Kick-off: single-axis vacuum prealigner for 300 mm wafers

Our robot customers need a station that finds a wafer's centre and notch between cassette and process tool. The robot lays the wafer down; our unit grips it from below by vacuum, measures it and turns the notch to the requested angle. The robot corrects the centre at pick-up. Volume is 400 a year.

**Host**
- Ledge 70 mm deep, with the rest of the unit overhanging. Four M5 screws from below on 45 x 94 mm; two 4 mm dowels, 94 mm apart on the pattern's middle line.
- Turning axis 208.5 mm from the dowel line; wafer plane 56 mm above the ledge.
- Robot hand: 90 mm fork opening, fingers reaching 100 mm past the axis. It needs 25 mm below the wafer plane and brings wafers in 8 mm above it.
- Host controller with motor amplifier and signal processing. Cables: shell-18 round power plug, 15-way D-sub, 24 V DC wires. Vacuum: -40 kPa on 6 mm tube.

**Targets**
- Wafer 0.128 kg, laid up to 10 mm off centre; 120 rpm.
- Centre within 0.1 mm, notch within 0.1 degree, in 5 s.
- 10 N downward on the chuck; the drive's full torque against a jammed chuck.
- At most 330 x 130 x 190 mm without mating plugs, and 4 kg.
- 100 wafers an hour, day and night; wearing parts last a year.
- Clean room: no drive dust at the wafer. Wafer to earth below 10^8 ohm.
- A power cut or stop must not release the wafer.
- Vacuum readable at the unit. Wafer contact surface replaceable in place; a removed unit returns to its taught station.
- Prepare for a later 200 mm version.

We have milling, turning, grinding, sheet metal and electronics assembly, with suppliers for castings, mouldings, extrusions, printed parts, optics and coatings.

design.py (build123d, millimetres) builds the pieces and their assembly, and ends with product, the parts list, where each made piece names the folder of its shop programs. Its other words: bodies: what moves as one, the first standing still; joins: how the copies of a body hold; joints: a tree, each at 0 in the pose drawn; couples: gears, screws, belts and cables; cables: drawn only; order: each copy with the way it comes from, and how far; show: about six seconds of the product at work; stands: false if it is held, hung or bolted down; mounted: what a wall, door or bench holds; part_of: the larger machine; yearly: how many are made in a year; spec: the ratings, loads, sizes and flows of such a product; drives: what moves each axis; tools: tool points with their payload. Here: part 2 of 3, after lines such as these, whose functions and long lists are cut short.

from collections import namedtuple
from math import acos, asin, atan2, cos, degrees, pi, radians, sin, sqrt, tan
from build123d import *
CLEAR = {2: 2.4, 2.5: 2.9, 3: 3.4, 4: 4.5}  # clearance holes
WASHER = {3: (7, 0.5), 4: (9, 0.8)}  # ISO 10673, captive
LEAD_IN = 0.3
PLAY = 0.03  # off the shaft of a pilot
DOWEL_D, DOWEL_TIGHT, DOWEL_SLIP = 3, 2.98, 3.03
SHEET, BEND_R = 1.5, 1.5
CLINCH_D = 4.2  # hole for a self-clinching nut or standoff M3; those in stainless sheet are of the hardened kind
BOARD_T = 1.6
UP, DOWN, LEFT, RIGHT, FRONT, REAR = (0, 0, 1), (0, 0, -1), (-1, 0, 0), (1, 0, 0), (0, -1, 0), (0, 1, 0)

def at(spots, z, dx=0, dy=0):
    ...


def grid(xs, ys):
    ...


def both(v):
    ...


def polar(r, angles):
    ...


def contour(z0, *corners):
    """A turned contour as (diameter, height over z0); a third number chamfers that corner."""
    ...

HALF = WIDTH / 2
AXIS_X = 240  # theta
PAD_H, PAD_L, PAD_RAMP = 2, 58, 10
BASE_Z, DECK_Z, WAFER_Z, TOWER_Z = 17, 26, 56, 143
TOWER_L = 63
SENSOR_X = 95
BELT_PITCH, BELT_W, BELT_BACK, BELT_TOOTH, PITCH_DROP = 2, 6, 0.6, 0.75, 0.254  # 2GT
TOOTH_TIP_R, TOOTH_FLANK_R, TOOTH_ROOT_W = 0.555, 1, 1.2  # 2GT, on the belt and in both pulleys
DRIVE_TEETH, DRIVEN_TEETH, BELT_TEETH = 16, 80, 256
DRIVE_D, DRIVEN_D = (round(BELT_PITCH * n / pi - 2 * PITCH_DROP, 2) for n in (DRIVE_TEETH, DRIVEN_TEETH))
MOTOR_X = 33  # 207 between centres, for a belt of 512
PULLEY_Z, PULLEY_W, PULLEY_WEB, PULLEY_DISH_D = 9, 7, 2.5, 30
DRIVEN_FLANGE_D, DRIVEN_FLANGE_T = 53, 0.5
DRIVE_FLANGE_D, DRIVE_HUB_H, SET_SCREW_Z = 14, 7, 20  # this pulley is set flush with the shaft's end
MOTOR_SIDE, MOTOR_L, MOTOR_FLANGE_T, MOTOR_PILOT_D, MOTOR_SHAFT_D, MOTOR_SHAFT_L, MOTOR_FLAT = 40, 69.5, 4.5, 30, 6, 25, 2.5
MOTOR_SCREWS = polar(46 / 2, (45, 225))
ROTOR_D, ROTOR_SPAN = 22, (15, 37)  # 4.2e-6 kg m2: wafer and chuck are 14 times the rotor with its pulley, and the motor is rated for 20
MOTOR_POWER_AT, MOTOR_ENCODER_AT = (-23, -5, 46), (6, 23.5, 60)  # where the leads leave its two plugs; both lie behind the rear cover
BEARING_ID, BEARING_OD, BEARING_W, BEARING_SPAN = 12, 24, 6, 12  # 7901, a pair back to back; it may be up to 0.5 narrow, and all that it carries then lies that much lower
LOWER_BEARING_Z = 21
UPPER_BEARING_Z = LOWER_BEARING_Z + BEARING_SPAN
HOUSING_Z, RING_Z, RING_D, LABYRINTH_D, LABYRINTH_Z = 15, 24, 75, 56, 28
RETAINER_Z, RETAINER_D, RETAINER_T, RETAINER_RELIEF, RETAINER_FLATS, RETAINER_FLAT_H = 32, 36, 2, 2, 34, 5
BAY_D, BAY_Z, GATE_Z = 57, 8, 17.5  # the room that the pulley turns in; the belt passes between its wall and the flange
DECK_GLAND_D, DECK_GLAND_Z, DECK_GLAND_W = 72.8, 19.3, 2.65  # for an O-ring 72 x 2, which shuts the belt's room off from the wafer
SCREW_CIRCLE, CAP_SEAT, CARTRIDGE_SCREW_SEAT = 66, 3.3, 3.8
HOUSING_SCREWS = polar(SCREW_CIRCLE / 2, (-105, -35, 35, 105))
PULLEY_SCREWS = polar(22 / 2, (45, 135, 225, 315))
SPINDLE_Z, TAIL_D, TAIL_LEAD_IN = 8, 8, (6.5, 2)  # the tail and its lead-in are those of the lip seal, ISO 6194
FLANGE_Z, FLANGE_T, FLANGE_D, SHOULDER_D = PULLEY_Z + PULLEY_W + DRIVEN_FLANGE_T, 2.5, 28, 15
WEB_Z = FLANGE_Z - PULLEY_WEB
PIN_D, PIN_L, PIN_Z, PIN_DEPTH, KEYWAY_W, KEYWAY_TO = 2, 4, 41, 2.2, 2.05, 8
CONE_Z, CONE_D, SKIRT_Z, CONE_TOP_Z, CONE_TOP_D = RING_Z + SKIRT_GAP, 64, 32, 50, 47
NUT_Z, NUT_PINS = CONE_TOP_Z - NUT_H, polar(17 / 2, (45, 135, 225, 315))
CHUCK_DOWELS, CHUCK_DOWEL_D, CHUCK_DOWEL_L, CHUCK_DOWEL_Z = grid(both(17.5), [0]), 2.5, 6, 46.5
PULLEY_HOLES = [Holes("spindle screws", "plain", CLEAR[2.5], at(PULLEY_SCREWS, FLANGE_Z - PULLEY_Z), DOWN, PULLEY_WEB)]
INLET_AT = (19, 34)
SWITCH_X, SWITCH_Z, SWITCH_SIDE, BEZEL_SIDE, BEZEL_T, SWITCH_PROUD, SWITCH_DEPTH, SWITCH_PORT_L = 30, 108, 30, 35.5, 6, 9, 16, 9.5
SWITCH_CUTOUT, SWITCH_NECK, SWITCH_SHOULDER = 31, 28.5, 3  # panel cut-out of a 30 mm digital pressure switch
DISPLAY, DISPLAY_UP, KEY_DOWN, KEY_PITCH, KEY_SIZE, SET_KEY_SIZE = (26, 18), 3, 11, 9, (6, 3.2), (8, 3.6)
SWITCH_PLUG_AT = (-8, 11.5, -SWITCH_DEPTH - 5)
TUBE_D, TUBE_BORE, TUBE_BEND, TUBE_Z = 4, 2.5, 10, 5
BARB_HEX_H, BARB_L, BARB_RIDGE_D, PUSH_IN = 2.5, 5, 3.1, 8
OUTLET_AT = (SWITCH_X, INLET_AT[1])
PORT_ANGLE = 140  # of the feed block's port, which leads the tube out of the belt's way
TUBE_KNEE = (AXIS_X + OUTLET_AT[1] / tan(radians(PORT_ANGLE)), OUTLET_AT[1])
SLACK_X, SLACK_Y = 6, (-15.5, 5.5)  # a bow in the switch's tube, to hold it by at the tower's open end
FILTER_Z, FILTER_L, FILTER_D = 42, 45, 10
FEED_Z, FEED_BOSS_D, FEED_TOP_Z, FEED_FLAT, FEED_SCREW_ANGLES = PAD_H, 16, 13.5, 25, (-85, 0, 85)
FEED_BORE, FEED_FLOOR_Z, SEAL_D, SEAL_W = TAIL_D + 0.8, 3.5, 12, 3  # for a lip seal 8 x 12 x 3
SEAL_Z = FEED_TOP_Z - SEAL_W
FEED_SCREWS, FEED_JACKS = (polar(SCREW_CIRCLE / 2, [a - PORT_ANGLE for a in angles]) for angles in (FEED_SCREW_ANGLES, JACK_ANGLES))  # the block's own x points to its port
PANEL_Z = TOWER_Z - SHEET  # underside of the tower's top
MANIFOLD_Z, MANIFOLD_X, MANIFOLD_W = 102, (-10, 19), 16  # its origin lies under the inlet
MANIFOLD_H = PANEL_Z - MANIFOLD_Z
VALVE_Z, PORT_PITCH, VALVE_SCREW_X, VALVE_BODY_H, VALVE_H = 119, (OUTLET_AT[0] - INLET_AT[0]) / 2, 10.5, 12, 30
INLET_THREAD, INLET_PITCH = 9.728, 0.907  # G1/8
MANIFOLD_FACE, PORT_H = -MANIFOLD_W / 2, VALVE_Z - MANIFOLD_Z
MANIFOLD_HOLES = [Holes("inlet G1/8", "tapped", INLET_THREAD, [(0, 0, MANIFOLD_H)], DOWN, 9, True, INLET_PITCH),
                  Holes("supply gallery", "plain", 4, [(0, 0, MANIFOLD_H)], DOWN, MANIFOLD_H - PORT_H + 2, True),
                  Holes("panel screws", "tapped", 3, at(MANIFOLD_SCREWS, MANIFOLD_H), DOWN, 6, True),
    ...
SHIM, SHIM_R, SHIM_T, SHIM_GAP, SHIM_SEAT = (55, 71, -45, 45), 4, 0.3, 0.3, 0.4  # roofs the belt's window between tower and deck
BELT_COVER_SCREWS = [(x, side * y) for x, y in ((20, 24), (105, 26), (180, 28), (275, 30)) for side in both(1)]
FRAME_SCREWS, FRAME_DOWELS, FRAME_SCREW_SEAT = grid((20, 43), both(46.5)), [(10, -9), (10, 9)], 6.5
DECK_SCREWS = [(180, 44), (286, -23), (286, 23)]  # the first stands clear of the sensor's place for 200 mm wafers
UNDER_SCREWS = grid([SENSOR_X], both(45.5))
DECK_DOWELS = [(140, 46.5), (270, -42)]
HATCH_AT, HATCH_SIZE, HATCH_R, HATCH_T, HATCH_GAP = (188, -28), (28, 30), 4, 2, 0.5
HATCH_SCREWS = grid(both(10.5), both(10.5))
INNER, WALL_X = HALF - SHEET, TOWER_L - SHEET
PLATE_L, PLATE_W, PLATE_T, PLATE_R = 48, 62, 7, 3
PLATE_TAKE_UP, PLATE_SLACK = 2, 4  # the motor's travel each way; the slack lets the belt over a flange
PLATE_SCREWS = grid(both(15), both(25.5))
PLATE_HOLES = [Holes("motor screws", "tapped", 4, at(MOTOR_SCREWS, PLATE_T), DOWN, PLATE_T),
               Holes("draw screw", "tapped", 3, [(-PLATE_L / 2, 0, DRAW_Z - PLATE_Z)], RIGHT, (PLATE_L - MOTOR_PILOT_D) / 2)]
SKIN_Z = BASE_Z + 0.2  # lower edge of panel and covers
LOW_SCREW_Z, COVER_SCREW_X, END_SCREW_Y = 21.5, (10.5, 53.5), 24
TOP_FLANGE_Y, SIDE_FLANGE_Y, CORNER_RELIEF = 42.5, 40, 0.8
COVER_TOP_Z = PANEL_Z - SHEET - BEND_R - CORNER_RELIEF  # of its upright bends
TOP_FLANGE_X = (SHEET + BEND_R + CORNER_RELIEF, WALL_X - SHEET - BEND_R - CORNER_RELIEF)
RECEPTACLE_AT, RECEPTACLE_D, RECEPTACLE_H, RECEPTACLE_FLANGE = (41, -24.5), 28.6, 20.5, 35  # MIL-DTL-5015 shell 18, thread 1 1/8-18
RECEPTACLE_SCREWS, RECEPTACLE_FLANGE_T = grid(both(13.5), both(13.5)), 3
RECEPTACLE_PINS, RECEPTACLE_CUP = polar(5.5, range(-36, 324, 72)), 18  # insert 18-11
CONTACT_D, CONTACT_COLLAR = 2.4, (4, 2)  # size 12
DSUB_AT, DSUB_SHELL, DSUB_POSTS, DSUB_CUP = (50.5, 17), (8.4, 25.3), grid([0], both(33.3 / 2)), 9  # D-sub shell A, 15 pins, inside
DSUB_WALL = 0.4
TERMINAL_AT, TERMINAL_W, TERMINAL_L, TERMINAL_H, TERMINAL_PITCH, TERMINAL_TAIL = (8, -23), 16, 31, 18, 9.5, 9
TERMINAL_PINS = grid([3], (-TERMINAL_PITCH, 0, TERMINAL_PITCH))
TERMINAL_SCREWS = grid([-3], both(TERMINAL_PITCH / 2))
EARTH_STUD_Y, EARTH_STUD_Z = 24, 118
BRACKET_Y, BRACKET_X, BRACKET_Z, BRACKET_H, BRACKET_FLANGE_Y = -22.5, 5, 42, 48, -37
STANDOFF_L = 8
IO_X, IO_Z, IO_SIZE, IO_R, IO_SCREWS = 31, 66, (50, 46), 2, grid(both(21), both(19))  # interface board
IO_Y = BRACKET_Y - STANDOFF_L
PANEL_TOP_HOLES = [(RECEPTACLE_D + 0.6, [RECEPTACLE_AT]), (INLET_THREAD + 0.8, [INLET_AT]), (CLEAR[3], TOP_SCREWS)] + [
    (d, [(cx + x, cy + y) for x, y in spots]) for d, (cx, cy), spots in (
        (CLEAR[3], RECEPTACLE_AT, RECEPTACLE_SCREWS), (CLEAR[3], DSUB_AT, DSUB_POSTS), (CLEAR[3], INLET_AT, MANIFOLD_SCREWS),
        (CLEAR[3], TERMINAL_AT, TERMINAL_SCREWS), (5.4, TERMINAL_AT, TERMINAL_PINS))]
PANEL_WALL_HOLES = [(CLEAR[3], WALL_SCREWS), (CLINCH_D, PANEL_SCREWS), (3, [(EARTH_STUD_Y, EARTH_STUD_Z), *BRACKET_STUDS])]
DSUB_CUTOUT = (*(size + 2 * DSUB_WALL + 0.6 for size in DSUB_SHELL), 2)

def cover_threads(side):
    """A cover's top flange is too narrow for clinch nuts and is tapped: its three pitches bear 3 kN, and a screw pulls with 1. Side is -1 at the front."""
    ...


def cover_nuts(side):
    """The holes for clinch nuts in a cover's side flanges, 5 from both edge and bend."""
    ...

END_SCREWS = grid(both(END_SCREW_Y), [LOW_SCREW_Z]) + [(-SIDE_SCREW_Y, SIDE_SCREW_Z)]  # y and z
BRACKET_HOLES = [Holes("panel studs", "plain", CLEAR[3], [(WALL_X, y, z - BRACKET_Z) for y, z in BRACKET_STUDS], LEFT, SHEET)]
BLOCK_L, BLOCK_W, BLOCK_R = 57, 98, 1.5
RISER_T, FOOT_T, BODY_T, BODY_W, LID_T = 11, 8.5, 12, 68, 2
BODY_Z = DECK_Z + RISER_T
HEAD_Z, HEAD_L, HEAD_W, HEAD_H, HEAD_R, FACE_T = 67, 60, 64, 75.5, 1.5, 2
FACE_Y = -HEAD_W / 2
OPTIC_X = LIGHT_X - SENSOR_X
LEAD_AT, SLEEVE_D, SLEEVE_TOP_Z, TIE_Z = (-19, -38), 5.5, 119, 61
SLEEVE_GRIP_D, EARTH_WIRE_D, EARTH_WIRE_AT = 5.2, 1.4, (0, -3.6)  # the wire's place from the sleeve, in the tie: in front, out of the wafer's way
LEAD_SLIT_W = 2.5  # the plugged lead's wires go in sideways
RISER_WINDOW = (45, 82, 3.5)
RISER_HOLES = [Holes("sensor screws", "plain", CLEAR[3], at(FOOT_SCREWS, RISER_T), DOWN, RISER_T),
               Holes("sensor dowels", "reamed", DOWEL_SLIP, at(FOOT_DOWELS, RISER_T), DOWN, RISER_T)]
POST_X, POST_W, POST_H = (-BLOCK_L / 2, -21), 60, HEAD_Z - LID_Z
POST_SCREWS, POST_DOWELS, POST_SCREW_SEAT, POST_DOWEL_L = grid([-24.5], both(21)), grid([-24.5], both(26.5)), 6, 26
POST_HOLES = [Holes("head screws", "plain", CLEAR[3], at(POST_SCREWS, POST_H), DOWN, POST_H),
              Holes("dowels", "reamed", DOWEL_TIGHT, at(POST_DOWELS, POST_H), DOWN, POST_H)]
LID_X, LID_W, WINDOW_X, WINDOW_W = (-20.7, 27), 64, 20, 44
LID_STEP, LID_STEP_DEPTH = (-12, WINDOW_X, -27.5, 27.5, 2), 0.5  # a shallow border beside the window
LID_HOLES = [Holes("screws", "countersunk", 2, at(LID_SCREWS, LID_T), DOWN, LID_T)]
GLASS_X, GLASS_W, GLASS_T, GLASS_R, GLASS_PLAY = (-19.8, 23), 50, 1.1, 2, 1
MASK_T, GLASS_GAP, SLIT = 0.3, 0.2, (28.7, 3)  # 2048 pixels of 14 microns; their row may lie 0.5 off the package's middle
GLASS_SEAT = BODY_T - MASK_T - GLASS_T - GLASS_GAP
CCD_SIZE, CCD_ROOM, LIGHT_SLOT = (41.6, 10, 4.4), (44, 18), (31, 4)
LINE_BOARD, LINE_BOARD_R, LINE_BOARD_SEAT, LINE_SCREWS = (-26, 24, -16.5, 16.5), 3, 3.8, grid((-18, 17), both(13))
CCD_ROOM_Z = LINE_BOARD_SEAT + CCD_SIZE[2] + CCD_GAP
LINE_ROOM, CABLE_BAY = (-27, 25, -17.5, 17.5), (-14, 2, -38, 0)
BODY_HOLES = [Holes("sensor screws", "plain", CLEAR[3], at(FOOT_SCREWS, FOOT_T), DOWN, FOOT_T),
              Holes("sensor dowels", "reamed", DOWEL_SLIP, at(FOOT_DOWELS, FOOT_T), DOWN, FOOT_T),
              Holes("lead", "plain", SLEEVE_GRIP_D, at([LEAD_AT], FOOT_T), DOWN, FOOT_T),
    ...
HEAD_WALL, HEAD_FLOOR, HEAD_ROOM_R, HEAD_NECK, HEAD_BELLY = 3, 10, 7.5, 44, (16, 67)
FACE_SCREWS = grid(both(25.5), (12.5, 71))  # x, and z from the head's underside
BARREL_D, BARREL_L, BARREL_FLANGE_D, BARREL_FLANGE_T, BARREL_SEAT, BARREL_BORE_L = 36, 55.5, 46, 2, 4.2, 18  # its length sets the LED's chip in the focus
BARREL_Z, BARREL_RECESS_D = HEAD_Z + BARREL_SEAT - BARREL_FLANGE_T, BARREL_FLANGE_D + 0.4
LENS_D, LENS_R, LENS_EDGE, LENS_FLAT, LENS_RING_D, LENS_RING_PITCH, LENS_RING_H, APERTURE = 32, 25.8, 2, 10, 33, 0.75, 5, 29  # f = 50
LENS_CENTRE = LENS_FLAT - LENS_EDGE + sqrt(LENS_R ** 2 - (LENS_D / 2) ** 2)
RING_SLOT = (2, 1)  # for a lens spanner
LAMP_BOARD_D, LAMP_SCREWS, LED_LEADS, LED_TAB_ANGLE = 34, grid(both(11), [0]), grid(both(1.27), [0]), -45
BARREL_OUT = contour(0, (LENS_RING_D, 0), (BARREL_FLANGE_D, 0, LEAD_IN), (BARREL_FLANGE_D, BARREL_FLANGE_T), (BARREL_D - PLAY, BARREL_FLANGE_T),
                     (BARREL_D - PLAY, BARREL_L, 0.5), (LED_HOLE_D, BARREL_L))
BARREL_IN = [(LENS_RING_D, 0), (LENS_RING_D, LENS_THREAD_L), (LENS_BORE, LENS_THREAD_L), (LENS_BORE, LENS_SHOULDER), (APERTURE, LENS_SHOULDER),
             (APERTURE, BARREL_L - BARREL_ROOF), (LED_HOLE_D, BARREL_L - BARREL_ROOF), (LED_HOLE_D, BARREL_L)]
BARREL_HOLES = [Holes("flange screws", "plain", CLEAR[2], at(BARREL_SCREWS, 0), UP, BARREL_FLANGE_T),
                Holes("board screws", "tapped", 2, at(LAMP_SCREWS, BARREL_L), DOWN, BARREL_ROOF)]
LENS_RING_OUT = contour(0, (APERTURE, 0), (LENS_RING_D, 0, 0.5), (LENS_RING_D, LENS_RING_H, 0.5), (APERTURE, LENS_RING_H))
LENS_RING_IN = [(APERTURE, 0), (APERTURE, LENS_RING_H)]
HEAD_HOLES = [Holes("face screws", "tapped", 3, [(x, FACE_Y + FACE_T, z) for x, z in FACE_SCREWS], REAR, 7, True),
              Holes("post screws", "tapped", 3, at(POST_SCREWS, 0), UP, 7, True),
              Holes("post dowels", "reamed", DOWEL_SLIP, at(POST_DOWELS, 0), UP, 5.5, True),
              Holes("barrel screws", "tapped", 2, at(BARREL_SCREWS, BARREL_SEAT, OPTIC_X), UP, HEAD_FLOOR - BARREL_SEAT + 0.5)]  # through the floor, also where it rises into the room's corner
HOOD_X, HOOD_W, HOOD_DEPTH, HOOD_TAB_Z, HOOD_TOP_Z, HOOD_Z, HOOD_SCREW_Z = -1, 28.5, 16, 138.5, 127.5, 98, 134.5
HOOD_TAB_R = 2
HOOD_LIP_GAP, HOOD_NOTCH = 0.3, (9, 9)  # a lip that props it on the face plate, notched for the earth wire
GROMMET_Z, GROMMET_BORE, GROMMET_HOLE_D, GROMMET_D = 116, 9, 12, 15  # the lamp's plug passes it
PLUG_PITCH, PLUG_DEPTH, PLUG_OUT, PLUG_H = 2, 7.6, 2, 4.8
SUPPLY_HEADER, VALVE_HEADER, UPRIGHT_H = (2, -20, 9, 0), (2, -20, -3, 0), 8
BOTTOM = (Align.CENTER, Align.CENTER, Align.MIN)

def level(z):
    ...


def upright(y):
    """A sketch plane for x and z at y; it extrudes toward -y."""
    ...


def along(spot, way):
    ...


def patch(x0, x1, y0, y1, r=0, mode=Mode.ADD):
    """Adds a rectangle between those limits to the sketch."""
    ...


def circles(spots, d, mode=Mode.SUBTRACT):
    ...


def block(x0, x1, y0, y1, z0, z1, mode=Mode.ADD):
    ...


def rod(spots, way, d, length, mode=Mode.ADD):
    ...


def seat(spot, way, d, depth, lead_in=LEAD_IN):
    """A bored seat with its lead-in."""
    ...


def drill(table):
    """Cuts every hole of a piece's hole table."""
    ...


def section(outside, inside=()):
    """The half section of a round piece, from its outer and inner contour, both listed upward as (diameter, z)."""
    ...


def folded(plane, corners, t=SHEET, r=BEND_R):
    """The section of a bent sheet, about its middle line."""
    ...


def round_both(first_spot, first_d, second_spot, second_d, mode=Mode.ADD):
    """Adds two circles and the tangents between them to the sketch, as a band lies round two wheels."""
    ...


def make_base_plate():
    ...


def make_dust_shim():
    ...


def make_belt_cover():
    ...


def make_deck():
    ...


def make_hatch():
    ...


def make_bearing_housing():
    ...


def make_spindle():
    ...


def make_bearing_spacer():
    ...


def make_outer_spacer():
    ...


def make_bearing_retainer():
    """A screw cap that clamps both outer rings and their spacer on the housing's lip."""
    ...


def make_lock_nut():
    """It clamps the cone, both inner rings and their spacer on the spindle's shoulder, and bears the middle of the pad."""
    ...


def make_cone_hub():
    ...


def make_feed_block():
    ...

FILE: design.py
def make_motor_plate():
    with BuildPart() as p:
        with BuildSketch():
            RectangleRounded(PLATE_L, PLATE_W - 0.2, PLATE_R)
            with Locations(*at(PLATE_SCREWS, 0, (PLATE_TAKE_UP - PLATE_SLACK) / 2)):
                SlotCenterToCenter(PLATE_TAKE_UP + PLATE_SLACK, CLEAR[4], mode=Mode.SUBTRACT)
        extrude(amount=PLATE_T)
        seat((0, 0, PLATE_T), DOWN, MOTOR_PILOT_D, PLATE_T)
        drill(PLATE_HOLES)
    return p.part


def make_connector_panel():
    top, middle = TOWER_Z - SKIN_Z, SHEET / 2
    with BuildPart() as p:
        extrude(folded(upright(0), [(0, top - middle), (TOWER_L - middle, top - middle), (TOWER_L - middle, 0)]), HALF, both=True)
        with BuildSketch(level(top)):
            for d, spots in PANEL_TOP_HOLES:
                circles(spots, d, Mode.ADD)
            with Locations(DSUB_AT):
                RectangleRounded(*DSUB_CUTOUT)
        extrude(amount=-SHEET, mode=Mode.SUBTRACT)
        for d, spots in PANEL_WALL_HOLES:
            rod([(TOWER_L, y, z - SKIN_Z) for y, z in spots], LEFT, d, SHEET, Mode.SUBTRACT)
    return p.part


def cover_shell(side, left_x, left_y):
    """Adds what both covers have: the face, a flange at each side and one at the top."""
    middle, top = SHEET / 2, PANEL_Z - SKIN_Z
    face, x0 = side * (HALF - middle), left_x + middle
    extrude(folded(Plane.XY, [(x0, left_y), (x0, face), (WALL_X - middle, face), (WALL_X - middle, side * SIDE_FLANGE_Y)]), COVER_TOP_Z - SKIN_Z, dir=UP)
    start = TOP_FLANGE_X[0] + left_x
    extrude(folded(Plane.YZ.offset(start), [(face, COVER_TOP_Z - SKIN_Z), (face, top - middle), (side * TOP_FLANGE_Y, top - middle)]), TOP_FLANGE_X[1] - start, dir=RIGHT)
    rod([(x, side * HALF, LOW_SCREW_Z - SKIN_Z) for x in COVER_SCREW_X], (0, -side, 0), CLEAR[3], SHEET, Mode.SUBTRACT)
    drill(cover_threads(side) + cover_nuts(side))


def make_front_cover():
    with BuildPart() as p:
        cover_shell(-1, SHEET, -SIDE_FLANGE_Y)
        with BuildSketch(upright(-INNER)):
            with Locations((SWITCH_X, SWITCH_Z - SKIN_Z)):
                Rectangle(SWITCH_CUTOUT, SWITCH_CUTOUT)
        extrude(amount=SHEET, mode=Mode.SUBTRACT)
    return p.part


def make_rear_cover():
    """The service cover: the tower's rear and its end. Nothing hangs on it."""
    with BuildPart() as p:
        cover_shell(1, 0, -HALF)
        block(0, SHEET, -HALF, HALF - TOP_FLANGE_X[0], COVER_TOP_Z - SKIN_Z, PANEL_Z - SKIN_Z)  # the end rises to the top panel
        rod([(0, y, z - SKIN_Z) for y, z in END_SCREWS], RIGHT, CLEAR[3], SHEET, Mode.SUBTRACT)
    return p.part


def make_board_bracket():
    middle = SHEET / 2
    with BuildPart() as p:
        extrude(folded(Plane.XY, [(BRACKET_X, BRACKET_Y - middle), (WALL_X - middle, BRACKET_Y - middle), (WALL_X - middle, BRACKET_FLANGE_Y)]), BRACKET_H, dir=UP)
        rod([(IO_X + x, BRACKET_Y, IO_Z + z - BRACKET_Z) for x, z in IO_SCREWS], FRONT, CLINCH_D, SHEET, Mode.SUBTRACT)
        drill(BRACKET_HOLES)
    return p.part


def make_manifold():
    with BuildPart() as p:
        block(*MANIFOLD_X, *both(MANIFOLD_W / 2), 0, MANIFOLD_H)
        drill(MANIFOLD_HOLES)
    return p.part


# ---------------------------------------------------------------- edge sensor
def make_sensor_riser():
    with BuildPart() as p:
        with BuildSketch():
            RectangleRounded(BLOCK_L, BLOCK_W, BLOCK_R)
            RectangleRounded(*RISER_WINDOW, mode=Mode.SUBTRACT)
        extrude(amount=RISER_T)
        drill(RISER_HOLES)
    return p.part


def make_sensor_body():
    with BuildPart() as p:
        with BuildSketch():
            RectangleRounded(BLOCK_L, BLOCK_W, BLOCK_R)
        extrude(amount=FOOT_T)
        block(*both(BLOCK_L / 2), *both(BODY_W / 2), FOOT_T, BODY_T)
        with BuildSketch(level(BODY_T)):  # seat of mask and glass
            patch(GLASS_X[0] - GLASS_PLAY, GLASS_X[1] + GLASS_PLAY, *both(GLASS_W / 2 + GLASS_PLAY), GLASS_R + 0.5)
        extrude(amount=GLASS_SEAT - BODY_T, mode=Mode.SUBTRACT)
        with BuildSketch():  # room for the board and its cable
            patch(*LINE_ROOM, 3.5)
            patch(*CABLE_BAY, 3.5)
        extrude(amount=LINE_BOARD_SEAT, mode=Mode.SUBTRACT)
        with BuildSketch(level(LINE_BOARD_SEAT)):
            with Locations((OPTIC_X, 0)):
                RectangleRounded(*CCD_ROOM, 2.5)
        extrude(amount=CCD_ROOM_Z - LINE_BOARD_SEAT, mode=Mode.SUBTRACT)
        with BuildSketch():
            with Locations((OPTIC_X, 0)):
                SlotOverall(*LIGHT_SLOT)
        extrude(amount=GLASS_SEAT, mode=Mode.SUBTRACT)
        block(-BLOCK_L / 2, LEAD_AT[0], LEAD_AT[1] - LEAD_SLIT_W / 2, LEAD_AT[1] + LEAD_SLIT_W / 2, 0, FOOT_T, Mode.SUBTRACT)
        drill(BODY_HOLES)
    return p.part


def make_sensor_lid():
    with BuildPart() as p:
        with BuildSketch():
            patch(*LID_X, *both(LID_W / 2), 1)
            patch(-BLOCK_L, WINDOW_X, *both(WINDOW_W / 2), GLASS_R, Mode.SUBTRACT)
        extrude(amount=LID_T)
        with BuildSketch(level(LID_T)):
            patch(*LID_STEP)
        extrude(amount=-LID_STEP_DEPTH, mode=Mode.SUBTRACT)
        drill(LID_HOLES)
    return p.part


def make_slit_mask():
    with BuildPart() as p:
        with BuildSketch():
            play = GLASS_PLAY - 0.15
            patch(GLASS_X[0] - play, GLASS_X[1] + play, *both(GLASS_W / 2 + play), GLASS_R + 0.5)
            with Locations((OPTIC_X + 0.5, 0)):
                Rectangle(*SLIT, mode=Mode.SUBTRACT)
        extrude(amount=MASK_T)
    return p.part


def make_sensor_post():
    with BuildPart() as p:
        block(*POST_X, *both(POST_W / 2), 0, POST_H)
        drill(POST_HOLES)
    return p.part


def make_head_housing():
    front = FACE_Y + FACE_T
    with BuildPart() as p:
        with BuildSketch(upright(front)):
            patch(*both(HEAD_L / 2), 0, HEAD_H, HEAD_R)
        extrude(amount=FACE_T - HEAD_W)
        with BuildSketch(upright(front)):  # the room narrows at the four screws
            patch(*both(HEAD_NECK / 2), HEAD_FLOOR, HEAD_H - HEAD_WALL, HEAD_ROOM_R)
            patch(*both(HEAD_L / 2 - HEAD_WALL), *HEAD_BELLY, HEAD_ROOM_R)
        extrude(amount=FACE_T + HEAD_WALL - HEAD_W, mode=Mode.SUBTRACT)
        rod([(OPTIC_X, 0, 0)], UP, BARREL_RECESS_D, BARREL_SEAT, Mode.SUBTRACT)
        seat((OPTIC_X, 0, BARREL_SEAT), UP, BARREL_D, BARREL_BORE_L - BARREL_SEAT)
        drill(HEAD_HOLES)
    return p.part


def make_face_plate():
    """Lies flat; y runs up the head."""
    with BuildPart() as p:
        with BuildSketch():
            patch(*both(HEAD_L / 2), 0, HEAD_H, HEAD_R)
            circles(FACE_SCREWS, CLEAR[3])
            circles([(HOOD_X, HOOD_SCREW_Z - HEAD_Z)], CLINCH_D)
            circles([(HOOD_X, GROMMET_Z - HEAD_Z)], GROMMET_HOLE_D)
        extrude(amount=FACE_T)
    return p.part


def make_lead_cover():
    """Its origin lies on the face plate, level with its lower edge."""
    middle = SHEET / 2
    step, front = HOOD_TOP_Z - HOOD_Z - middle, middle - HOOD_DEPTH
    with BuildPart() as p:
        line = [(-middle, HOOD_TAB_Z - HOOD_Z), (-middle, step), (front, step), (front, middle), (-HOOD_LIP_GAP, middle)]
        extrude(folded(Plane.YZ, line), HOOD_W / 2, both=True)
        fillet(p.edges().filter_by(Axis.Y).group_by(Axis.Z)[-1], HOOD_TAB_R)
        block(-HOOD_W / 2, HOOD_NOTCH[0] - HOOD_W / 2, -HOOD_NOTCH[1], 0, 0, SHEET, Mode.SUBTRACT)
        rod([(0, 0, HOOD_SCREW_Z - HOOD_Z)], FRONT, CLEAR[3], SHEET, Mode.SUBTRACT)
    return p.part

def make_lens_barrel():
    with BuildPart() as p:
        revolve(section(BARREL_OUT, BARREL_IN), Axis.Z)
        drill(BARREL_HOLES)
    return p.part


def make_lens_ring():
    with BuildPart() as p:
        revolve(section(LENS_RING_OUT, LENS_RING_IN), Axis.Z)
        block(*both(LENS_RING_D), *both(RING_SLOT[0] / 2), 0, RING_SLOT[1], Mode.SUBTRACT)
    return p.part


# ---------------------------------------------------------------- circuit boards
def make_interface_board():
    with BuildPart() as p:
        with BuildSketch():
            RectangleRounded(*IO_SIZE, IO_R)
            circles(IO_SCREWS, 3.2)
        extrude(amount=BOARD_T)
    return p.part


def make_sensor_board():
    with BuildPart() as p:
        with BuildSketch():
            patch(*LINE_BOARD, LINE_BOARD_R)
            circles(LINE_SCREWS, 2.2)
        extrude(amount=BOARD_T)
    return p.part


def make_lamp_board():
    with BuildPart() as p:
        with BuildSketch():
            Circle(LAMP_BOARD_D / 2)
            circles(LAMP_SCREWS, 2.2)
            circles(LED_LEADS, 0.7)
        extrude(amount=BOARD_T)
    return p.part


# ---------------------------------------------------------------- standard parts
def hexagon(z, across, height, mode=Mode.ADD):
    with Locations((0, 0, z)):
        add(Solid.extrude(Face(Wire.make_polygon([(x, y, 0) for x, y in polar(across / sqrt(3), range(0, 360, 60))])), (0, 0, height)), mode=mode)


def make_screw(kind, m, length, vent=0, washer=None):
    """ISO 4762 cap, ISO 4017 hexagon, ISO 7380 button and flanged, ISO 7045 pan, ISO 10642 countersunk and ISO 4026 set screws; z = 0 is the face that bears, or the top of a countersunk or set screw."""
    tip, key = [(m * 0.77, -length), (m, 0.12 * m - length)], {2: 1.5, 2.5: 2, 3: 2.5, 4: 3}[m]
    if kind == "cap":
        d = {2: 3.8, 3: 5.5, 4: 7}[m]
        head = [(m, 0), (d, 0), (d, 0.9 * m), (0.91 * d, m)]
    elif kind == "button":
        d, h, key = {2.5: (4.7, 1.4, 1.5), 3: (5.7, 1.65, 2)}[m]
        head = [(m, 0), (d, 0), (d, 0.15 * h), (0.9 * d, 0.42 * h), (0.7 * d, 0.75 * h), (0.45 * d, h)]
    elif kind == "flanged":
        head, key = [(m, 0), (6.9, 0), (6.9, 0.4), (6.3, 0.7), (5.2, 0.7), (4.2, 1.3), (2.6, 1.65)], 2
    elif kind == "hexagon":
        head = [(m, 0), (m, 0.7 * m)]
    elif kind == "pan":
        head = [(m, 0), (5.6, 0), (5.6, 1.1), (4.8, 1.9), (3.2, 2.4)]
    elif kind == "countersunk":
        head, key = [(m, -0.62 * m), (2.24 * m, 0)], {2: 1.3, 4: 2.5}[m]
    else:
        head, key = [(m, 0)], m / 2
    if washer:
        tip, head = [(d, z + washer[1]) for d, z in tip], [(m, 0), (washer[0], 0), washer] + [(d, z + washer[1]) for d, z in head[1:]]
    top = head[-1][1]
    with BuildPart() as p:
        revolve(section(tip + head), Axis.Z)
        if kind == "pan":
            for x, y in ((1.4, 0.35), (0.35, 1.4)):
                block(*both(x), *both(y), top - 1.4, top, Mode.SUBTRACT)
        elif kind == "hexagon":
            hexagon(top, {4: 7}[m], -0.7 * m)
        else:
            hexagon(top, key, -0.4 * m, Mode.SUBTRACT)
        if vent:
            rod([(0, 0, top)], DOWN, vent, length + top, Mode.SUBTRACT)
    return p.part


def make_round(outside, inside=()):
    """Washers, dowels, sleeves, grommets and other bought pieces that are plain bodies of revolution."""
    with BuildPart() as p:
        revolve(section(outside, inside), Axis.Z)
    return p.part


def make_ring(outer, bore, height):
    return make_round([(outer, 0), (outer, height)], [(bore, 0), (bore, height)])


def make_dowel(d, length):
    return make_round(contour(0, (0, 0), (d, 0, d / 10), (d, length, d / 10), (0, length)))


def make_stud(length):
    """A self-clinching stud M3; z = 0 is its flush head."""
    return make_round([(3, 0), (3, length - 0.4), (2.3, length)])


def make_clinch_nut():
    """M3; z = 0 is the face that sits on the sheet."""
    return make_round([(CLINCH_D, -0.9), (CLINCH_D, 0), (6.3, 0), (6.3, 1.5)], [(3, -0.9), (3, 1.5)])


def make_o_ring(bore, cord):
    with BuildPart() as p:
        Torus((bore + cord) / 2, cord / 2)
    return p.part


def make_bearing_ring(inner):
    """7901, parted at its row of balls"""
    if inner:
        return make_round([(15.8, 0), (15.8, BEARING_W)], contour(0, (15.8, 0), (BEARING_ID, 0, LEAD_IN), (BEARING_ID, BEARING_W, LEAD_IN), (15.8, BEARING_W)))
    return make_round(contour(0, (16.3, 0), (BEARING_OD, 0, LEAD_IN), (BEARING_OD, BEARING_W, LEAD_IN), (16.3, BEARING_W)), [(16.3, 0), (16.3, BEARING_W)])


def make_nut(m, across, height):
    with BuildPart() as p:
        hexagon(0, across, height)
        rod([(0, 0, 0)], UP, m, height, Mode.SUBTRACT)
    return p.part


# ---------------------------------------------------------------- bought drive parts
ROTOR = [(MOTOR_SHAFT_D, ROTOR_SPAN[0]), *grid([ROTOR_D], ROTOR_SPAN), (MOTOR_SHAFT_D, ROTOR_SPAN[1]), (MOTOR_SHAFT_D, 56), (24, 56), (24, 57)]  # magnets and encoder disc


def make_servo_motor():
    """Its origin lies in the flange's face; the shaft points down."""
    with BuildPart() as p:
        with BuildSketch() as outline:
            Rectangle(MOTOR_SIDE, MOTOR_SIDE)
            chamfer(outline.vertices(), 2)
        extrude(amount=MOTOR_L)
        rod(at(MOTOR_SCREWS, MOTOR_FLANGE_T), UP, 11, MOTOR_L, Mode.SUBTRACT)
        rod(at(MOTOR_SCREWS, 0), UP, 4.3, MOTOR_FLANGE_T, Mode.SUBTRACT)
        rod([(0, 0, 0)], DOWN, MOTOR_PILOT_D - PLAY, 2.5)
        x, y, z = MOTOR_POWER_AT
        block(x - 3, -MOTOR_SIDE / 2, y - 7, y + 7, z - 14, z)
        x, y, z = MOTOR_ENCODER_AT
        block(x - 14, x, MOTOR_SIDE / 2, y + 3.5, z - 6, z + 6)
        bore, low, high = MOTOR_SHAFT_D + 0.06, ROTOR_SPAN[0] - 0.05, ROTOR_SPAN[1] + 0.05
        revolve(section([(bore, -2.5), (bore, low), (ROTOR_D + 1, low), (ROTOR_D + 1, high), (bore, high), (bore, 55), (26, 55), (26, 58)]), Axis.Z, mode=Mode.SUBTRACT)
    return p.part


def make_motor_rotor():
    with BuildPart() as p:
        revolve(section([(MOTOR_SHAFT_D - 0.6, -MOTOR_SHAFT_L), (MOTOR_SHAFT_D, 0.3 - MOTOR_SHAFT_L)] + ROTOR), Axis.Z)
        block(MOTOR_FLAT, MOTOR_SHAFT_D, *both(MOTOR_SHAFT_D), -MOTOR_SHAFT_L, -6, Mode.SUBTRACT)
    return p.part


def belt_tooth():
    """The 2GT tooth: its root lies on the y axis, and it points toward -x."""
    half = TOOTH_ROOT_W / 2
    flank, tip = Vector(0, half - TOOTH_FLANK_R), Vector(TOOTH_TIP_R - BELT_TOOTH, 0)  # the centres of its arcs
    x, y, _ = flank + (tip - flank).normalized() * TOOTH_FLANK_R
    with BuildSketch() as tooth:
        with BuildLine():
            RadiusArc((0, half), (x, y), -TOOTH_FLANK_R)
            ThreePointArc((x, y), (-BELT_TOOTH, 0), (x, -y))
            RadiusArc((x, -y), (0, -half), -TOOTH_FLANK_R)
            Polyline((0, -half), (BELT_BACK / 2, -half), (BELT_BACK / 2, half), (0, half))
        make_face()
    return tooth.sketch


def toothed_rim(d, teeth):
    tooth = belt_tooth()
    with BuildSketch() as rim:
        Circle(d / 2)
        with PolarLocations(d / 2, teeth):
            add(tooth, mode=Mode.SUBTRACT)
    return rim.sketch


def make_drive_pulley():
    """z = 0 is the lower end of its teeth."""
    with BuildPart() as p:
        extrude(toothed_rim(DRIVE_D, DRIVE_TEETH), PULLEY_W, dir=UP)
        rod([(0, 0, 0)], DOWN, DRIVE_FLANGE_D, 1)
        rod([(0, 0, PULLEY_W)], UP, DRIVE_FLANGE_D, DRIVE_HUB_H)
        rod([(0, 0, -1)], UP, MOTOR_SHAFT_D + 0.02, PULLEY_W + DRIVE_HUB_H + 1, Mode.SUBTRACT)
        for way in (RIGHT, REAR):
            rod([(0, 0, SET_SCREW_Z - PULLEY_Z)], way, 3, DRIVE_FLANGE_D, Mode.SUBTRACT)
    return p.part


def make_driven_pulley():
    """z = 0 is the lower end of its teeth."""
    with BuildPart() as p:
        extrude(toothed_rim(DRIVEN_D, DRIVEN_TEETH), PULLEY_W, dir=UP)
        rod([(0, 0, -DRIVEN_FLANGE_T), (0, 0, PULLEY_W)], UP, DRIVEN_FLANGE_D, DRIVEN_FLANGE_T)
        rod([(0, 0, WEB_Z - PULLEY_Z)], DOWN, PULLEY_DISH_D, PULLEY_W, Mode.SUBTRACT)
        seat((0, 0, FLANGE_Z - PULLEY_Z), DOWN, BEARING_ID, PULLEY_WEB)
        drill(PULLEY_HOLES)
    return p.part


def make_belt():
    """Its origin lies on the chuck's axis."""
    centres, tooth = AXIS_X - MOTOR_X, belt_tooth()
    lean = asin((DRIVEN_D - DRIVE_D) / 2 / centres)
    leaves, arrives = DRIVEN_TEETH * (pi / 2 + lean) / (2 * pi), BELT_TEETH / 2 - DRIVE_TEETH * (pi / 2 - lean) / (2 * pi)  # the ends of a span, in teeth from +x

    def place(k):
        side = 1 if k > 0 else -1
        if abs(k) <= leaves:
            return Rot(0, 0, 360 * k / DRIVEN_TEETH) * Pos(DRIVEN_D / 2, 0)
        if abs(k) <= arrives:
            return Rot(0, 0, side * (90 + degrees(lean))) * Pos(DRIVEN_D / 2, side * centres * cos(lean) * (abs(k) - leaves) / (arrives - leaves))
        return Pos(-centres, 0) * Rot(0, 0, 180 + 360 * (k - side * BELT_TEETH / 2) / DRIVE_TEETH) * Pos(DRIVE_D / 2, 0)
    with BuildPart() as p:
        with BuildSketch():
            for grow, mode in ((2 * BELT_BACK, Mode.ADD), (0, Mode.SUBTRACT)):
                round_both((-centres, 0), DRIVE_D + grow, (0, 0), DRIVEN_D + grow, mode)
            with Locations(*[place(k - BELT_TEETH // 2) for k in range(BELT_TEETH)]):
                add(tooth)
        extrude(amount=BELT_W, dir=UP)
    return p.part


# ---------------------------------------------------------------- bought vacuum parts
def make_inlet_fitting():
    """z = 0 is the top of the panel."""
    with BuildPart() as p:
        revolve(section([(INLET_THREAD, -8), (INLET_THREAD, 0), (15, 0), (15, 6), (18, 7), (20, 9), (20, 15), (18, 15.5), (18, 16.5), (19, 17), (19, 19),
                         (15.5, 20), (15.5, 21), (16.5, 21), (16.5, 23.5), (15, 24.5)], [(0, -8), (0, 8), (6, 8), (6, 23), (10, 23), (10, 24.5)]), Axis.Z)
        hexagon(0, 16, 3)
        rod([(0, 0, 8)], DOWN, 4, 16, Mode.SUBTRACT)
    return p.part


def make_lip_seal():
    """The lip looks up, so that the air outside presses it on; it is moulded 0.5 under the shaft's size, and drawn as it lies on the shaft."""
    return make_round([(SEAL_D - 0.5, 0), (SEAL_D + 0.1, LEAD_IN), (SEAL_D + 0.1, SEAL_W)],
                      [(TAIL_D + 0.6, 0), (TAIL_D - 0.04, 2.3), (TAIL_D + 0.2, 2.8), (TAIL_D + 1.1, 2.6), (TAIL_D + 1.6, 1), (SEAL_D - 1.4, 1), (SEAL_D - 1.4, SEAL_W)])


def make_barb():
    """z = 0 is the face that it seals on."""
    with BuildPart() as p:
        ridge = BARB_HEX_H + BARB_L / 2
        revolve(section([(3, -3), (3, 0), (TUBE_BORE + 0.1, 0), (TUBE_BORE + 0.1, ridge), (BARB_RIDGE_D, ridge), (TUBE_BORE - 0.2, BARB_HEX_H + BARB_L)]), Axis.Z)
        hexagon(0, 5, BARB_HEX_H)
        rod([(0, 0, -3)], UP, 1.8, 3 + BARB_HEX_H + BARB_L, Mode.SUBTRACT)
    return p.part


def make_valve():
    """z = 0 is its port face. Without power its two outer ports are joined; with power the chuck's is joined to the vent between them."""
    with BuildPart() as p:
        block(*both(VALVE_SCREW_X + 2.5), -5, 5, 0, VALVE_BODY_H)
        block(-7, 7, -5, 5, VALVE_BODY_H, VALVE_H - 4)
        block(-3.5, 3.5, -2.5, 2.5, VALVE_H - 4, VALVE_H)
        rod(at(grid(both(VALVE_SCREW_X), [0]), 0), UP, 2.2, VALVE_BODY_H, Mode.SUBTRACT)
        rod(at(grid(both(PORT_PITCH), [0]), 0), UP, 2, 7, Mode.SUBTRACT)
        rod([(0, 0, 0)], UP, 2, 3, Mode.SUBTRACT)
        rod([(-PORT_PITCH, 0, 6)], RIGHT, 1.8, 2 * PORT_PITCH, Mode.SUBTRACT)
    return p.part


def make_filter():
    return make_round([(8, 0), (8, 3), (FILTER_D, 3), (FILTER_D, FILTER_L - 3), (8, FILTER_L - 3), (8, FILTER_L)],
                      [(TUBE_D, 0), (TUBE_D, PUSH_IN), (TUBE_BORE, PUSH_IN), (TUBE_BORE, 13), (7, 13), (7, FILTER_L - 13), (TUBE_BORE, FILTER_L - 13),
                       (TUBE_BORE, FILTER_L - PUSH_IN), (TUBE_D, FILTER_L - PUSH_IN), (TUBE_D, FILTER_L)])


def make_tube(*corners):
    """A tube as it is laid, with round bends; its origin is the first corner."""
    corners = [Vector(c) - Vector(corners[0]) for c in corners]
    with BuildPart() as p:
        with BuildLine() as way:
            FilletPolyline(*corners, radius=TUBE_BEND)
        with BuildSketch(Plane((0, 0, 0), z_dir=corners[1])):
            Circle(TUBE_D / 2)
            circles([(0, 0)], TUBE_BORE)
        sweep(path=way.wire())
    return p.part


def make_vacuum_switch():
    """z = 0 is the cover's face, and z points at the viewer."""
    with BuildPart() as p:
        with BuildSketch(level(-SWITCH_DEPTH)):
            RectangleRounded(SWITCH_NECK, SWITCH_NECK, 1.5)
        extrude(amount=SWITCH_DEPTH + SWITCH_SHOULDER)
        with BuildSketch(level(SWITCH_SHOULDER)):
            RectangleRounded(SWITCH_SIDE, SWITCH_SIDE, 1.5)
        extrude(amount=SWITCH_PROUD - SWITCH_SHOULDER)
        fillet(p.edges().group_by(Axis.Z)[-1], 1)
        with BuildSketch(level(SWITCH_PROUD)):
            with Locations((0, DISPLAY_UP)):
                Rectangle(*DISPLAY)
            with Locations(*grid(both(KEY_PITCH), [-KEY_DOWN])):
                RectangleRounded(*KEY_SIZE, 1)
            with Locations((0, -KEY_DOWN)):
                RectangleRounded(*SET_KEY_SIZE, 1)
        extrude(amount=-1, mode=Mode.SUBTRACT)
        rod([(0, 0, -SWITCH_DEPTH)], DOWN, 9, SWITCH_PORT_L)
        rod([(0, 0, -SWITCH_DEPTH - SWITCH_PORT_L)], UP, TUBE_D, PUSH_IN, Mode.SUBTRACT)
        x, y, z = SWITCH_PLUG_AT
        block(x - 4, x + 4, y - 2.5, y + 2.5, z, -SWITCH_DEPTH)
    return p.part


def make_switch_bezel():
    with BuildPart() as p:
        with BuildSketch():
            RectangleRounded(BEZEL_SIDE, BEZEL_SIDE, 1.5)
        extrude(amount=BEZEL_T)
        chamfer(p.edges().group_by(Axis.Z)[-1], 0.6)
        with BuildSketch(level(-SHEET)):
            Rectangle(SWITCH_CUTOUT - 0.1, SWITCH_CUTOUT - 0.1)
        extrude(amount=SHEET)
        with BuildSketch(level(-SHEET)):
            RectangleRounded(SWITCH_NECK, SWITCH_NECK, 1.5)
        extrude(amount=SHEET + BEZEL_T, mode=Mode.SUBTRACT)
        with BuildSketch(level(SWITCH_SHOULDER)):
            RectangleRounded(SWITCH_SIDE, SWITCH_SIDE, 1.5)
        extrude(amount=BEZEL_T, mode=Mode.SUBTRACT)
        with BuildSketch(level(SWITCH_SHOULDER)):  # the seam between its two tiers
            Rectangle(BEZEL_SIDE + 1, BEZEL_SIDE + 1)
            RectangleRounded(BEZEL_SIDE - 0.8, BEZEL_SIDE - 0.8, 1.1, mode=Mode.SUBTRACT)
        extrude(amount=0.25, both=True, mode=Mode.SUBTRACT)
        with PolarLocations(BEZEL_SIDE / 2, 4):  # release notches
            with Locations((0, 0, BEZEL_T / 2)):
                Box(3, 6, 2.5, mode=Mode.SUBTRACT)
    return p.part


def make_switch_clamp():
    """The panel adapter's rear frame, which ratchets onto the switch behind the cover."""
    with BuildPart() as p:
        with BuildSketch():
            RectangleRounded(BEZEL_SIDE, BEZEL_SIDE, 1.5)
            RectangleRounded(SWITCH_NECK, SWITCH_NECK, 1.5, mode=Mode.SUBTRACT)
        extrude(amount=6)
    return p.part


def make_tile(size, height, r=0):
    """The switch's display and keys."""
    with BuildPart() as p:
        with BuildSketch():
            patch(*both(size[0] / 2), *both(size[1] / 2), r)
        extrude(amount=height)
    return p.part


# ---------------------------------------------------------------- bought electric and optical parts
def make_receptacle():
    """z = 0 is the face of its flange, under the panel."""
    pitch = 25.4 / 18
    crests = [point for k in range(11) for point in ((RECEPTACLE_D, 3.2 + k * pitch), (RECEPTACLE_D - 1.4, 3.2 + (k + 0.5) * pitch))]
    with BuildPart() as p:
        revolve(section([(25, -13), (25, 0), (RECEPTACLE_D, 0)] + crests + [(RECEPTACLE_D - 1.4, RECEPTACLE_H)],
                        [(0, -13), (0, 5), (24.6, 5), (24.6, RECEPTACLE_H)]), Axis.Z)
        with BuildSketch():
            RectangleRounded(RECEPTACLE_FLANGE, RECEPTACLE_FLANGE, 4)
            circles(RECEPTACLE_SCREWS, 3.2)
        extrude(amount=-RECEPTACLE_FLANGE_T)
        block(-12.5, -11, -1, 1, 5, RECEPTACLE_H - 1)  # key
        rod(at(RECEPTACLE_PINS, -13), UP, CONTACT_D, 18, Mode.SUBTRACT)
        rod(at(RECEPTACLE_PINS, -CONTACT_COLLAR[1]), UP, *CONTACT_COLLAR, Mode.SUBTRACT)
    return p.part


def make_receptacle_pin():
    d, h = CONTACT_COLLAR
    return make_round([(CONTACT_D, -RECEPTACLE_CUP), (CONTACT_D, -h), (d, -h), (d, 0), (CONTACT_D, 0), (CONTACT_D, 16.5), (1.9, 17.2), (0.8, 17.6)])


def d_shape(grow):
    """Adds the D of a D-sub's shell to the sketch."""
    w, l = DSUB_SHELL[0] / 2 + grow, DSUB_SHELL[1] / 2 + grow
    shape = Polygon((-w, 1.4 - l), (w, -l), (w, l), (-w, l - 1.4), align=None)
    fillet(shape.vertices(), 2.4 + grow)


def make_dsub_shell():
    """z = 0 is the face of its flange, under the panel."""
    with BuildPart() as p:
        with BuildSketch():
            RectangleRounded(12.5, 39.2, 1)
        extrude(amount=-1)
        rod(at(DSUB_POSTS, 0), DOWN, 5, 4)
        rod(at(DSUB_POSTS, 0), DOWN, 3, 4, Mode.SUBTRACT)
        with BuildSketch(level(-5)):
            d_shape(DSUB_WALL)
        extrude(amount=11)
        with BuildSketch(level(-5)):
            d_shape(0)
        extrude(amount=11, mode=Mode.SUBTRACT)
    return p.part


def make_dsub_insert():
    with BuildPart() as p:
        with BuildSketch(level(-DSUB_CUP)):
            d_shape(0)
        extrude(amount=DSUB_CUP + 1)
        rod([(1.42, (k - 3.5) * 2.74, 1) for k in range(8)] + [(-1.42, (k - 3) * 2.74, 1) for k in range(7)], UP, 1, 4.5)
    return p.part


def make_jack_post():
    with BuildPart() as p:
        hexagon(0, 4.75, 4.5)
        rod([(0, 0, 0)], DOWN, 3, 5.5)
        rod([(0, 0, 4.5)], DOWN, 2.8, 3.5, Mode.SUBTRACT)
    return p.part


def make_terminal_block():
    """z = 0 is the top of the panel."""
    with BuildPart() as p:
        block(*both(TERMINAL_W / 2), *both(TERMINAL_L / 2), 0, TERMINAL_H)
        for _, y in TERMINAL_PINS:
            block(*both(TERMINAL_W), y - 3.7, y + 3.7, 9, TERMINAL_H, Mode.SUBTRACT)
            for x in both(TERMINAL_W / 2):
                block(x - 2.5, x + 2.5, y - 3.7, y + 3.7, 1.5, 9, Mode.SUBTRACT)
        block(-2.1, 2.1, TERMINAL_PITCH, TERMINAL_PITCH + 4.2, TERMINAL_H - 5, TERMINAL_H - 3.7, Mode.SUBTRACT)  # notches for the cover
        block(-2.1, 2.1, -TERMINAL_PITCH - 4.2, -TERMINAL_PITCH, TERMINAL_H - 5, TERMINAL_H - 3.7, Mode.SUBTRACT)
        rod([(0, y, 9) for _, y in TERMINAL_PINS], UP, 6.4, 3)
        rod(at(TERMINAL_PINS, 0), DOWN, 5, 3)
        rod(at(TERMINAL_PINS, -3), DOWN, 2, TERMINAL_TAIL - 3)
        rod(at(TERMINAL_SCREWS, 0), UP, 3, 6.5, Mode.SUBTRACT)
    return p.part


def make_terminal_cover():
    """z = 0 is the top of the block; a catch at each end snaps into it."""
    with BuildPart() as p:
        block(*both(TERMINAL_W / 2 + 0.8), *both(TERMINAL_L / 2), -2, 1)
        block(*both(TERMINAL_W / 2 + 0.1), *both(TERMINAL_L), -2, 0, Mode.SUBTRACT)  # leaves a lip down each side
        for side in both(1):
            block(side * 6 - 0.4, side * 6 + 0.4, *both(TERMINAL_L / 2 - 4), 0.7, 1, Mode.SUBTRACT)  # grooves for a marking strip
            wall = side * (TERMINAL_PITCH + 3.7)
            with BuildSketch(Plane.YZ):
                Polygon(*[(wall + side * y, z) for y, z in ((0, 0), (-0.8, 0), (-0.8, -5), (0, -5), (0.4, -4), (0.4, -3.7), (0, -3.7))][::side], align=None)
            extrude(amount=2, both=True)
    return p.part


def make_header(ways):
    """A side-entry header with its keyed plug; the mouth lies at y = 0 and looks toward -y."""
    half = (ways + 1) * PLUG_PITCH / 2 - 0.05
    with BuildPart() as p:
        block(*both(half), 0, PLUG_DEPTH, 0, PLUG_H)
        block(*both(half - 0.3), -PLUG_OUT, 0, 0.3, PLUG_H - 0.3)
        block(*both(half - 1.8), 0, 3, PLUG_H - 0.6, PLUG_H, Mode.SUBTRACT)  # key slot
    return p.part


def make_upright_header():
    with BuildPart() as p:
        block(-2.95, 2.95, -2.25, 2.25, 0, UPRIGHT_H - PLUG_OUT)
        block(-2.65, 2.65, -1.95, 1.95, UPRIGHT_H - PLUG_OUT, UPRIGHT_H)
        block(-0.6, 0.6, -2.25, -1.7, 2, UPRIGHT_H - PLUG_OUT, Mode.SUBTRACT)  # key slot
    return p.part


def make_line_sensor():
    with BuildPart() as p:
        Box(*CCD_SIZE, align=BOTTOM)
        block(*both(SLIT[0] / 2 + 2), -2.5, 2.5, CCD_SIZE[2] - 0.3, CCD_SIZE[2], Mode.SUBTRACT)
    return p.part


def make_led():
    """A TO-18 can with a flat window; the chip lies 1.5 over its base."""
    with BuildPart() as p:
        revolve(section([(5.4, 0), (5.4, 0.3), (4.7, 0.3), (4.7, 3.2), (4.1, 3.5)]), Axis.Z)
        with Locations(Rot(0, 0, LED_TAB_ANGLE)):
            block(0, 4, *both(0.6), 0, 0.3)  # index tab
        rod([(0, 0, 3.5)], DOWN, 3, 0.2, Mode.SUBTRACT)
        rod(at(LED_LEADS, 0), DOWN, 0.45, 3)
    return p.part


def make_lens():
    """Built at its height in the barrel."""
    with BuildPart() as p:
        with Locations((0, 0, LENS_CENTRE)):
            Sphere(LENS_R)
        rod([(0, 0, 0)], UP, LENS_D, LENS_FLAT, Mode.INTERSECT)
    return p.part


def make_filter_glass():
    with BuildPart() as p:
        with BuildSketch():
            patch(*GLASS_X, *both(GLASS_W / 2), GLASS_R)
        extrude(amount=GLASS_T)
    return p.part


def make_grommet():
    """z = 0 is the outer face of the plate."""
    return make_round([(GROMMET_D, -1), (GROMMET_D, 0), (GROMMET_HOLE_D, 0), (GROMMET_HOLE_D, FACE_T), (GROMMET_D, FACE_T), (GROMMET_D, FACE_T + 1)],
                      [(GROMMET_BORE, -1), (GROMMET_BORE, FACE_T + 1)])


LUG_T, LUG_L, LUG_D = 0.5, 20, 4.6


def make_ring_lug():
    """A crimped ring terminal with its marker sleeve, which points toward -y."""
    with BuildPart() as p:
        with BuildSketch():
            Circle(2.9)
            patch(-1.5, 1.5, -6, 0)
            circles([(0, 0)], 3.2)
        extrude(amount=LUG_T)
        rod([(0, -4.5, LUG_D / 2)], FRONT, LUG_D, LUG_L - 4.5)
    return p.part


def make_cable_tie():
    """It binds the earth wire, which lies toward +x, to the sleeve."""
    wire = (Vector(EARTH_WIRE_AT).length, 0)
    with BuildPart() as p:
        with BuildSketch():
            for grow, mode in ((2, Mode.ADD), (0, Mode.SUBTRACT)):
                round_both((0, 0), SLEEVE_GRIP_D + grow, wire, EARTH_WIRE_D + 0.2 + grow, mode)
        extrude(amount=1.25, both=True)
        block(wire[0] + EARTH_WIRE_D, wire[0] + EARTH_WIRE_D + 3.5, -2, 2, -2.5, 2.5)
    return p.part


# ---------------------------------------------------------------- places
def on(spots, out=UP):
    """Places for screws whose heads look toward out."""
    return [along(spot, out) for spot in spots]


def on_board(board, header):
    return board * Pos(header[1], header[2], BOARD_T) * Rot(0, 0, header[3])


def axis(z):
    return Pos(AXIS_X, 0, z)


def sensor(z, x=0, y=0):
    return Pos(SENSOR_X + x, y, z)


STAND_UP = Rot(90, 0, 0)  # z toward the viewer, y up
FEED_LINE = axis(0) * Rot(0, 0, PORT_ANGLE)
SWITCH_PLACE = Pos(SWITCH_X, -HALF, SWITCH_Z) * STAND_UP
VALVE_PLACE = Pos(INLET_AT[0] + PORT_PITCH, INLET_AT[1] + MANIFOLD_FACE, VALVE_Z) * STAND_UP
IO_PLACE = Pos(IO_X, IO_Y, IO_Z) * STAND_UP
LINE_PLACE = sensor(BODY_Z + LINE_BOARD_SEAT) * Rot(180, 0, 0)
LAMP_PLACE = sensor(BARREL_Z + BARREL_L, OPTIC_X)
STUD_PLACE = Pos(WALL_X, EARTH_STUD_Y, EARTH_STUD_Z) * Rot(0, -90, 0)
BOND_PLACE = STUD_PLACE * Pos(0, 0, LUG_T) * Rot(0, 0, -90)  # the head's earth wire, on the same stud
LUG_PLACE = sensor(HEAD_Z + FACE_SCREWS[0][1], FACE_SCREWS[0][0], FACE_Y) * STAND_UP
SWITCH_TUBE = at([(SWITCH_X, -HALF + SWITCH_DEPTH + SWITCH_PORT_L - PUSH_IN), (SWITCH_X, SLACK_Y[0]), *grid([SLACK_X], SLACK_Y), (SWITCH_X, SLACK_Y[1]),
                  (SWITCH_X, INLET_AT[1] + MANIFOLD_FACE - BARB_HEX_H)], SWITCH_Z)
CHUCK_TUBE = at(polar(FEED_FLAT + BARB_HEX_H, [PORT_ANGLE]), TUBE_Z, AXIS_X) + at([TUBE_KNEE, OUTLET_AT], TUBE_Z) + at([OUTLET_AT], FILTER_Z + PUSH_IN)
FILTER_TUBE_Z = (FILTER_Z + FILTER_L - PUSH_IN, MANIFOLD_Z - BARB_HEX_H)
SLEEVE_Z = BODY_Z - 4

if __name__ == "__main__":
    button_3x6, cap_3x14, cap_3x8 = make_screw("button", 3, 6), make_screw("cap", 3, 14), make_screw("cap", 3, 8)
    nut_3, clinch_nut, stud_3x6 = make_nut(3, 5.5, 2.4), make_clinch_nut(), make_stud(6)
    button_3x16, cap_3x25, cap_3x30 = make_screw("button", 3, 16), make_screw("cap", 3, 25, washer=WASHER[3]), make_screw("cap", 3, 30)
    pan_3x8, button_25x5, set_3x4 = make_screw("pan", 3, 8), make_screw("button", 2.5, 5), make_screw("set", 3, 4)
    cap_2x6, cap_2x16, sunk_2x6 = make_screw("cap", 2, 6), make_screw("cap", 2, 16), make_screw("countersunk", 2, 6)
    cap_4x10, hexagon_4x16 = make_screw("cap", 4, 10), make_screw("hexagon", 4, 16, washer=WASHER[4])
    cap_3x55, flanged_3x6, pad_dowel = make_screw("cap", 3, 55), make_screw("flanged", 3, 6), make_dowel(CHUCK_DOWEL_D, CHUCK_DOWEL_L)
    dowel_3x10, dowel_3x26, standoff = make_dowel(DOWEL_D, 10), make_dowel(DOWEL_D, POST_DOWEL_L), make_ring(CLINCH_D, 3, STANDOFF_L)
    inner_ring, outer_ring = make_bearing_ring(True), make_bearing_ring(False)
    barb, pin, jack_post, lug, arrow_key = make_barb(), make_receptacle_pin(), make_jack_post(), make_ring_lug(), make_tile(KEY_SIZE, 1.8, 1)
    header_3, header_6, upright_header = make_header(3), make_header(6), make_upright_header()
    assembly = Compound(children=[
        Pos(0, 0, 0) * make_base_plate(),  # Base plate-1
        Pos(0, 0, BASE_Z - SHIM_SEAT) * make_dust_shim(),  # Dust shim-1
        Pos(0, 0, BASE_Z) * make_deck(),  # Deck-1
        *[place * dowel_3x10 for place in on(at(FRAME_DOWELS + DECK_DOWELS, BASE_Z - 5.5))],  # Base dowel
        *[place * button_3x16 for place in on(at(DECK_SCREWS, DECK_Z))],  # Deck screw
        *[place * cap_3x14 for place in on(at(UNDER_SCREWS, DECK_Z - CAP_SEAT))],  # Sunk deck screw
        Pos(*HATCH_AT, DECK_Z - HATCH_T) * make_hatch(),  # Hatch-1
        *[place * sunk_2x6 for place in on(at(HATCH_SCREWS, DECK_Z, *HATCH_AT))],  # Hatch screw
        Pos(0, 0, PAD_H - SHEET) * make_belt_cover(),  # Belt cover-1
        *[place * sunk_2x6 for place in on(at(BELT_COVER_SCREWS, PAD_H - SHEET), DOWN)],  # Belt cover screw

        FEED_LINE * Pos(0, 0, FEED_Z) * make_feed_block(),  # Feed block-1
        axis(SEAL_Z) * make_lip_seal(),  # Rotary seal-1
        *[FEED_LINE * place * cap_3x8 for place in on(at(FEED_SCREWS, FEED_Z + CAP_SEAT), DOWN)],  # Feed block screw
        axis(HOUSING_Z) * make_bearing_housing(),  # Bearing housing-1
        axis(DECK_GLAND_Z + DECK_GLAND_W / 2) * make_o_ring(72, 2),  # Deck seal-1
        *[place * cap_3x8 for place in on(at(HOUSING_SCREWS, BAY_Z + CARTRIDGE_SCREW_SEAT, AXIS_X), DOWN)],  # Cartridge screw
        *[axis(z) * outer_ring for z in (LOWER_BEARING_Z, UPPER_BEARING_Z)],  # Bearing outer ring
        *[axis(z) * inner_ring for z in (LOWER_BEARING_Z, UPPER_BEARING_Z)],  # Bearing inner ring
        axis(LOWER_BEARING_Z + BEARING_W) * make_bearing_spacer(),  # Bearing spacer-1

        axis(LOWER_BEARING_Z + BEARING_W) * make_outer_spacer(),  # Outer spacer-1
        axis(RETAINER_Z) * make_bearing_retainer(),  # Bearing retainer-1
        axis(SPINDLE_Z) * make_spindle(),  # Spindle-1
        axis(PULLEY_Z) * make_driven_pulley(),  # Driven pulley-1
        *[place * button_25x5 for place in on(at(PULLEY_SCREWS, WEB_Z, AXIS_X), DOWN)],  # Pulley screw
        along((AXIS_X + BEARING_ID / 2 - PIN_DEPTH, 0, PIN_Z), RIGHT) * make_ring(PIN_D, 1.2, PIN_L),  # Drive pin-1
        axis(CONE_Z) * make_cone_hub(),  # Cone hub-1
        axis(NUT_Z) * make_lock_nut(),  # Lock nut-1
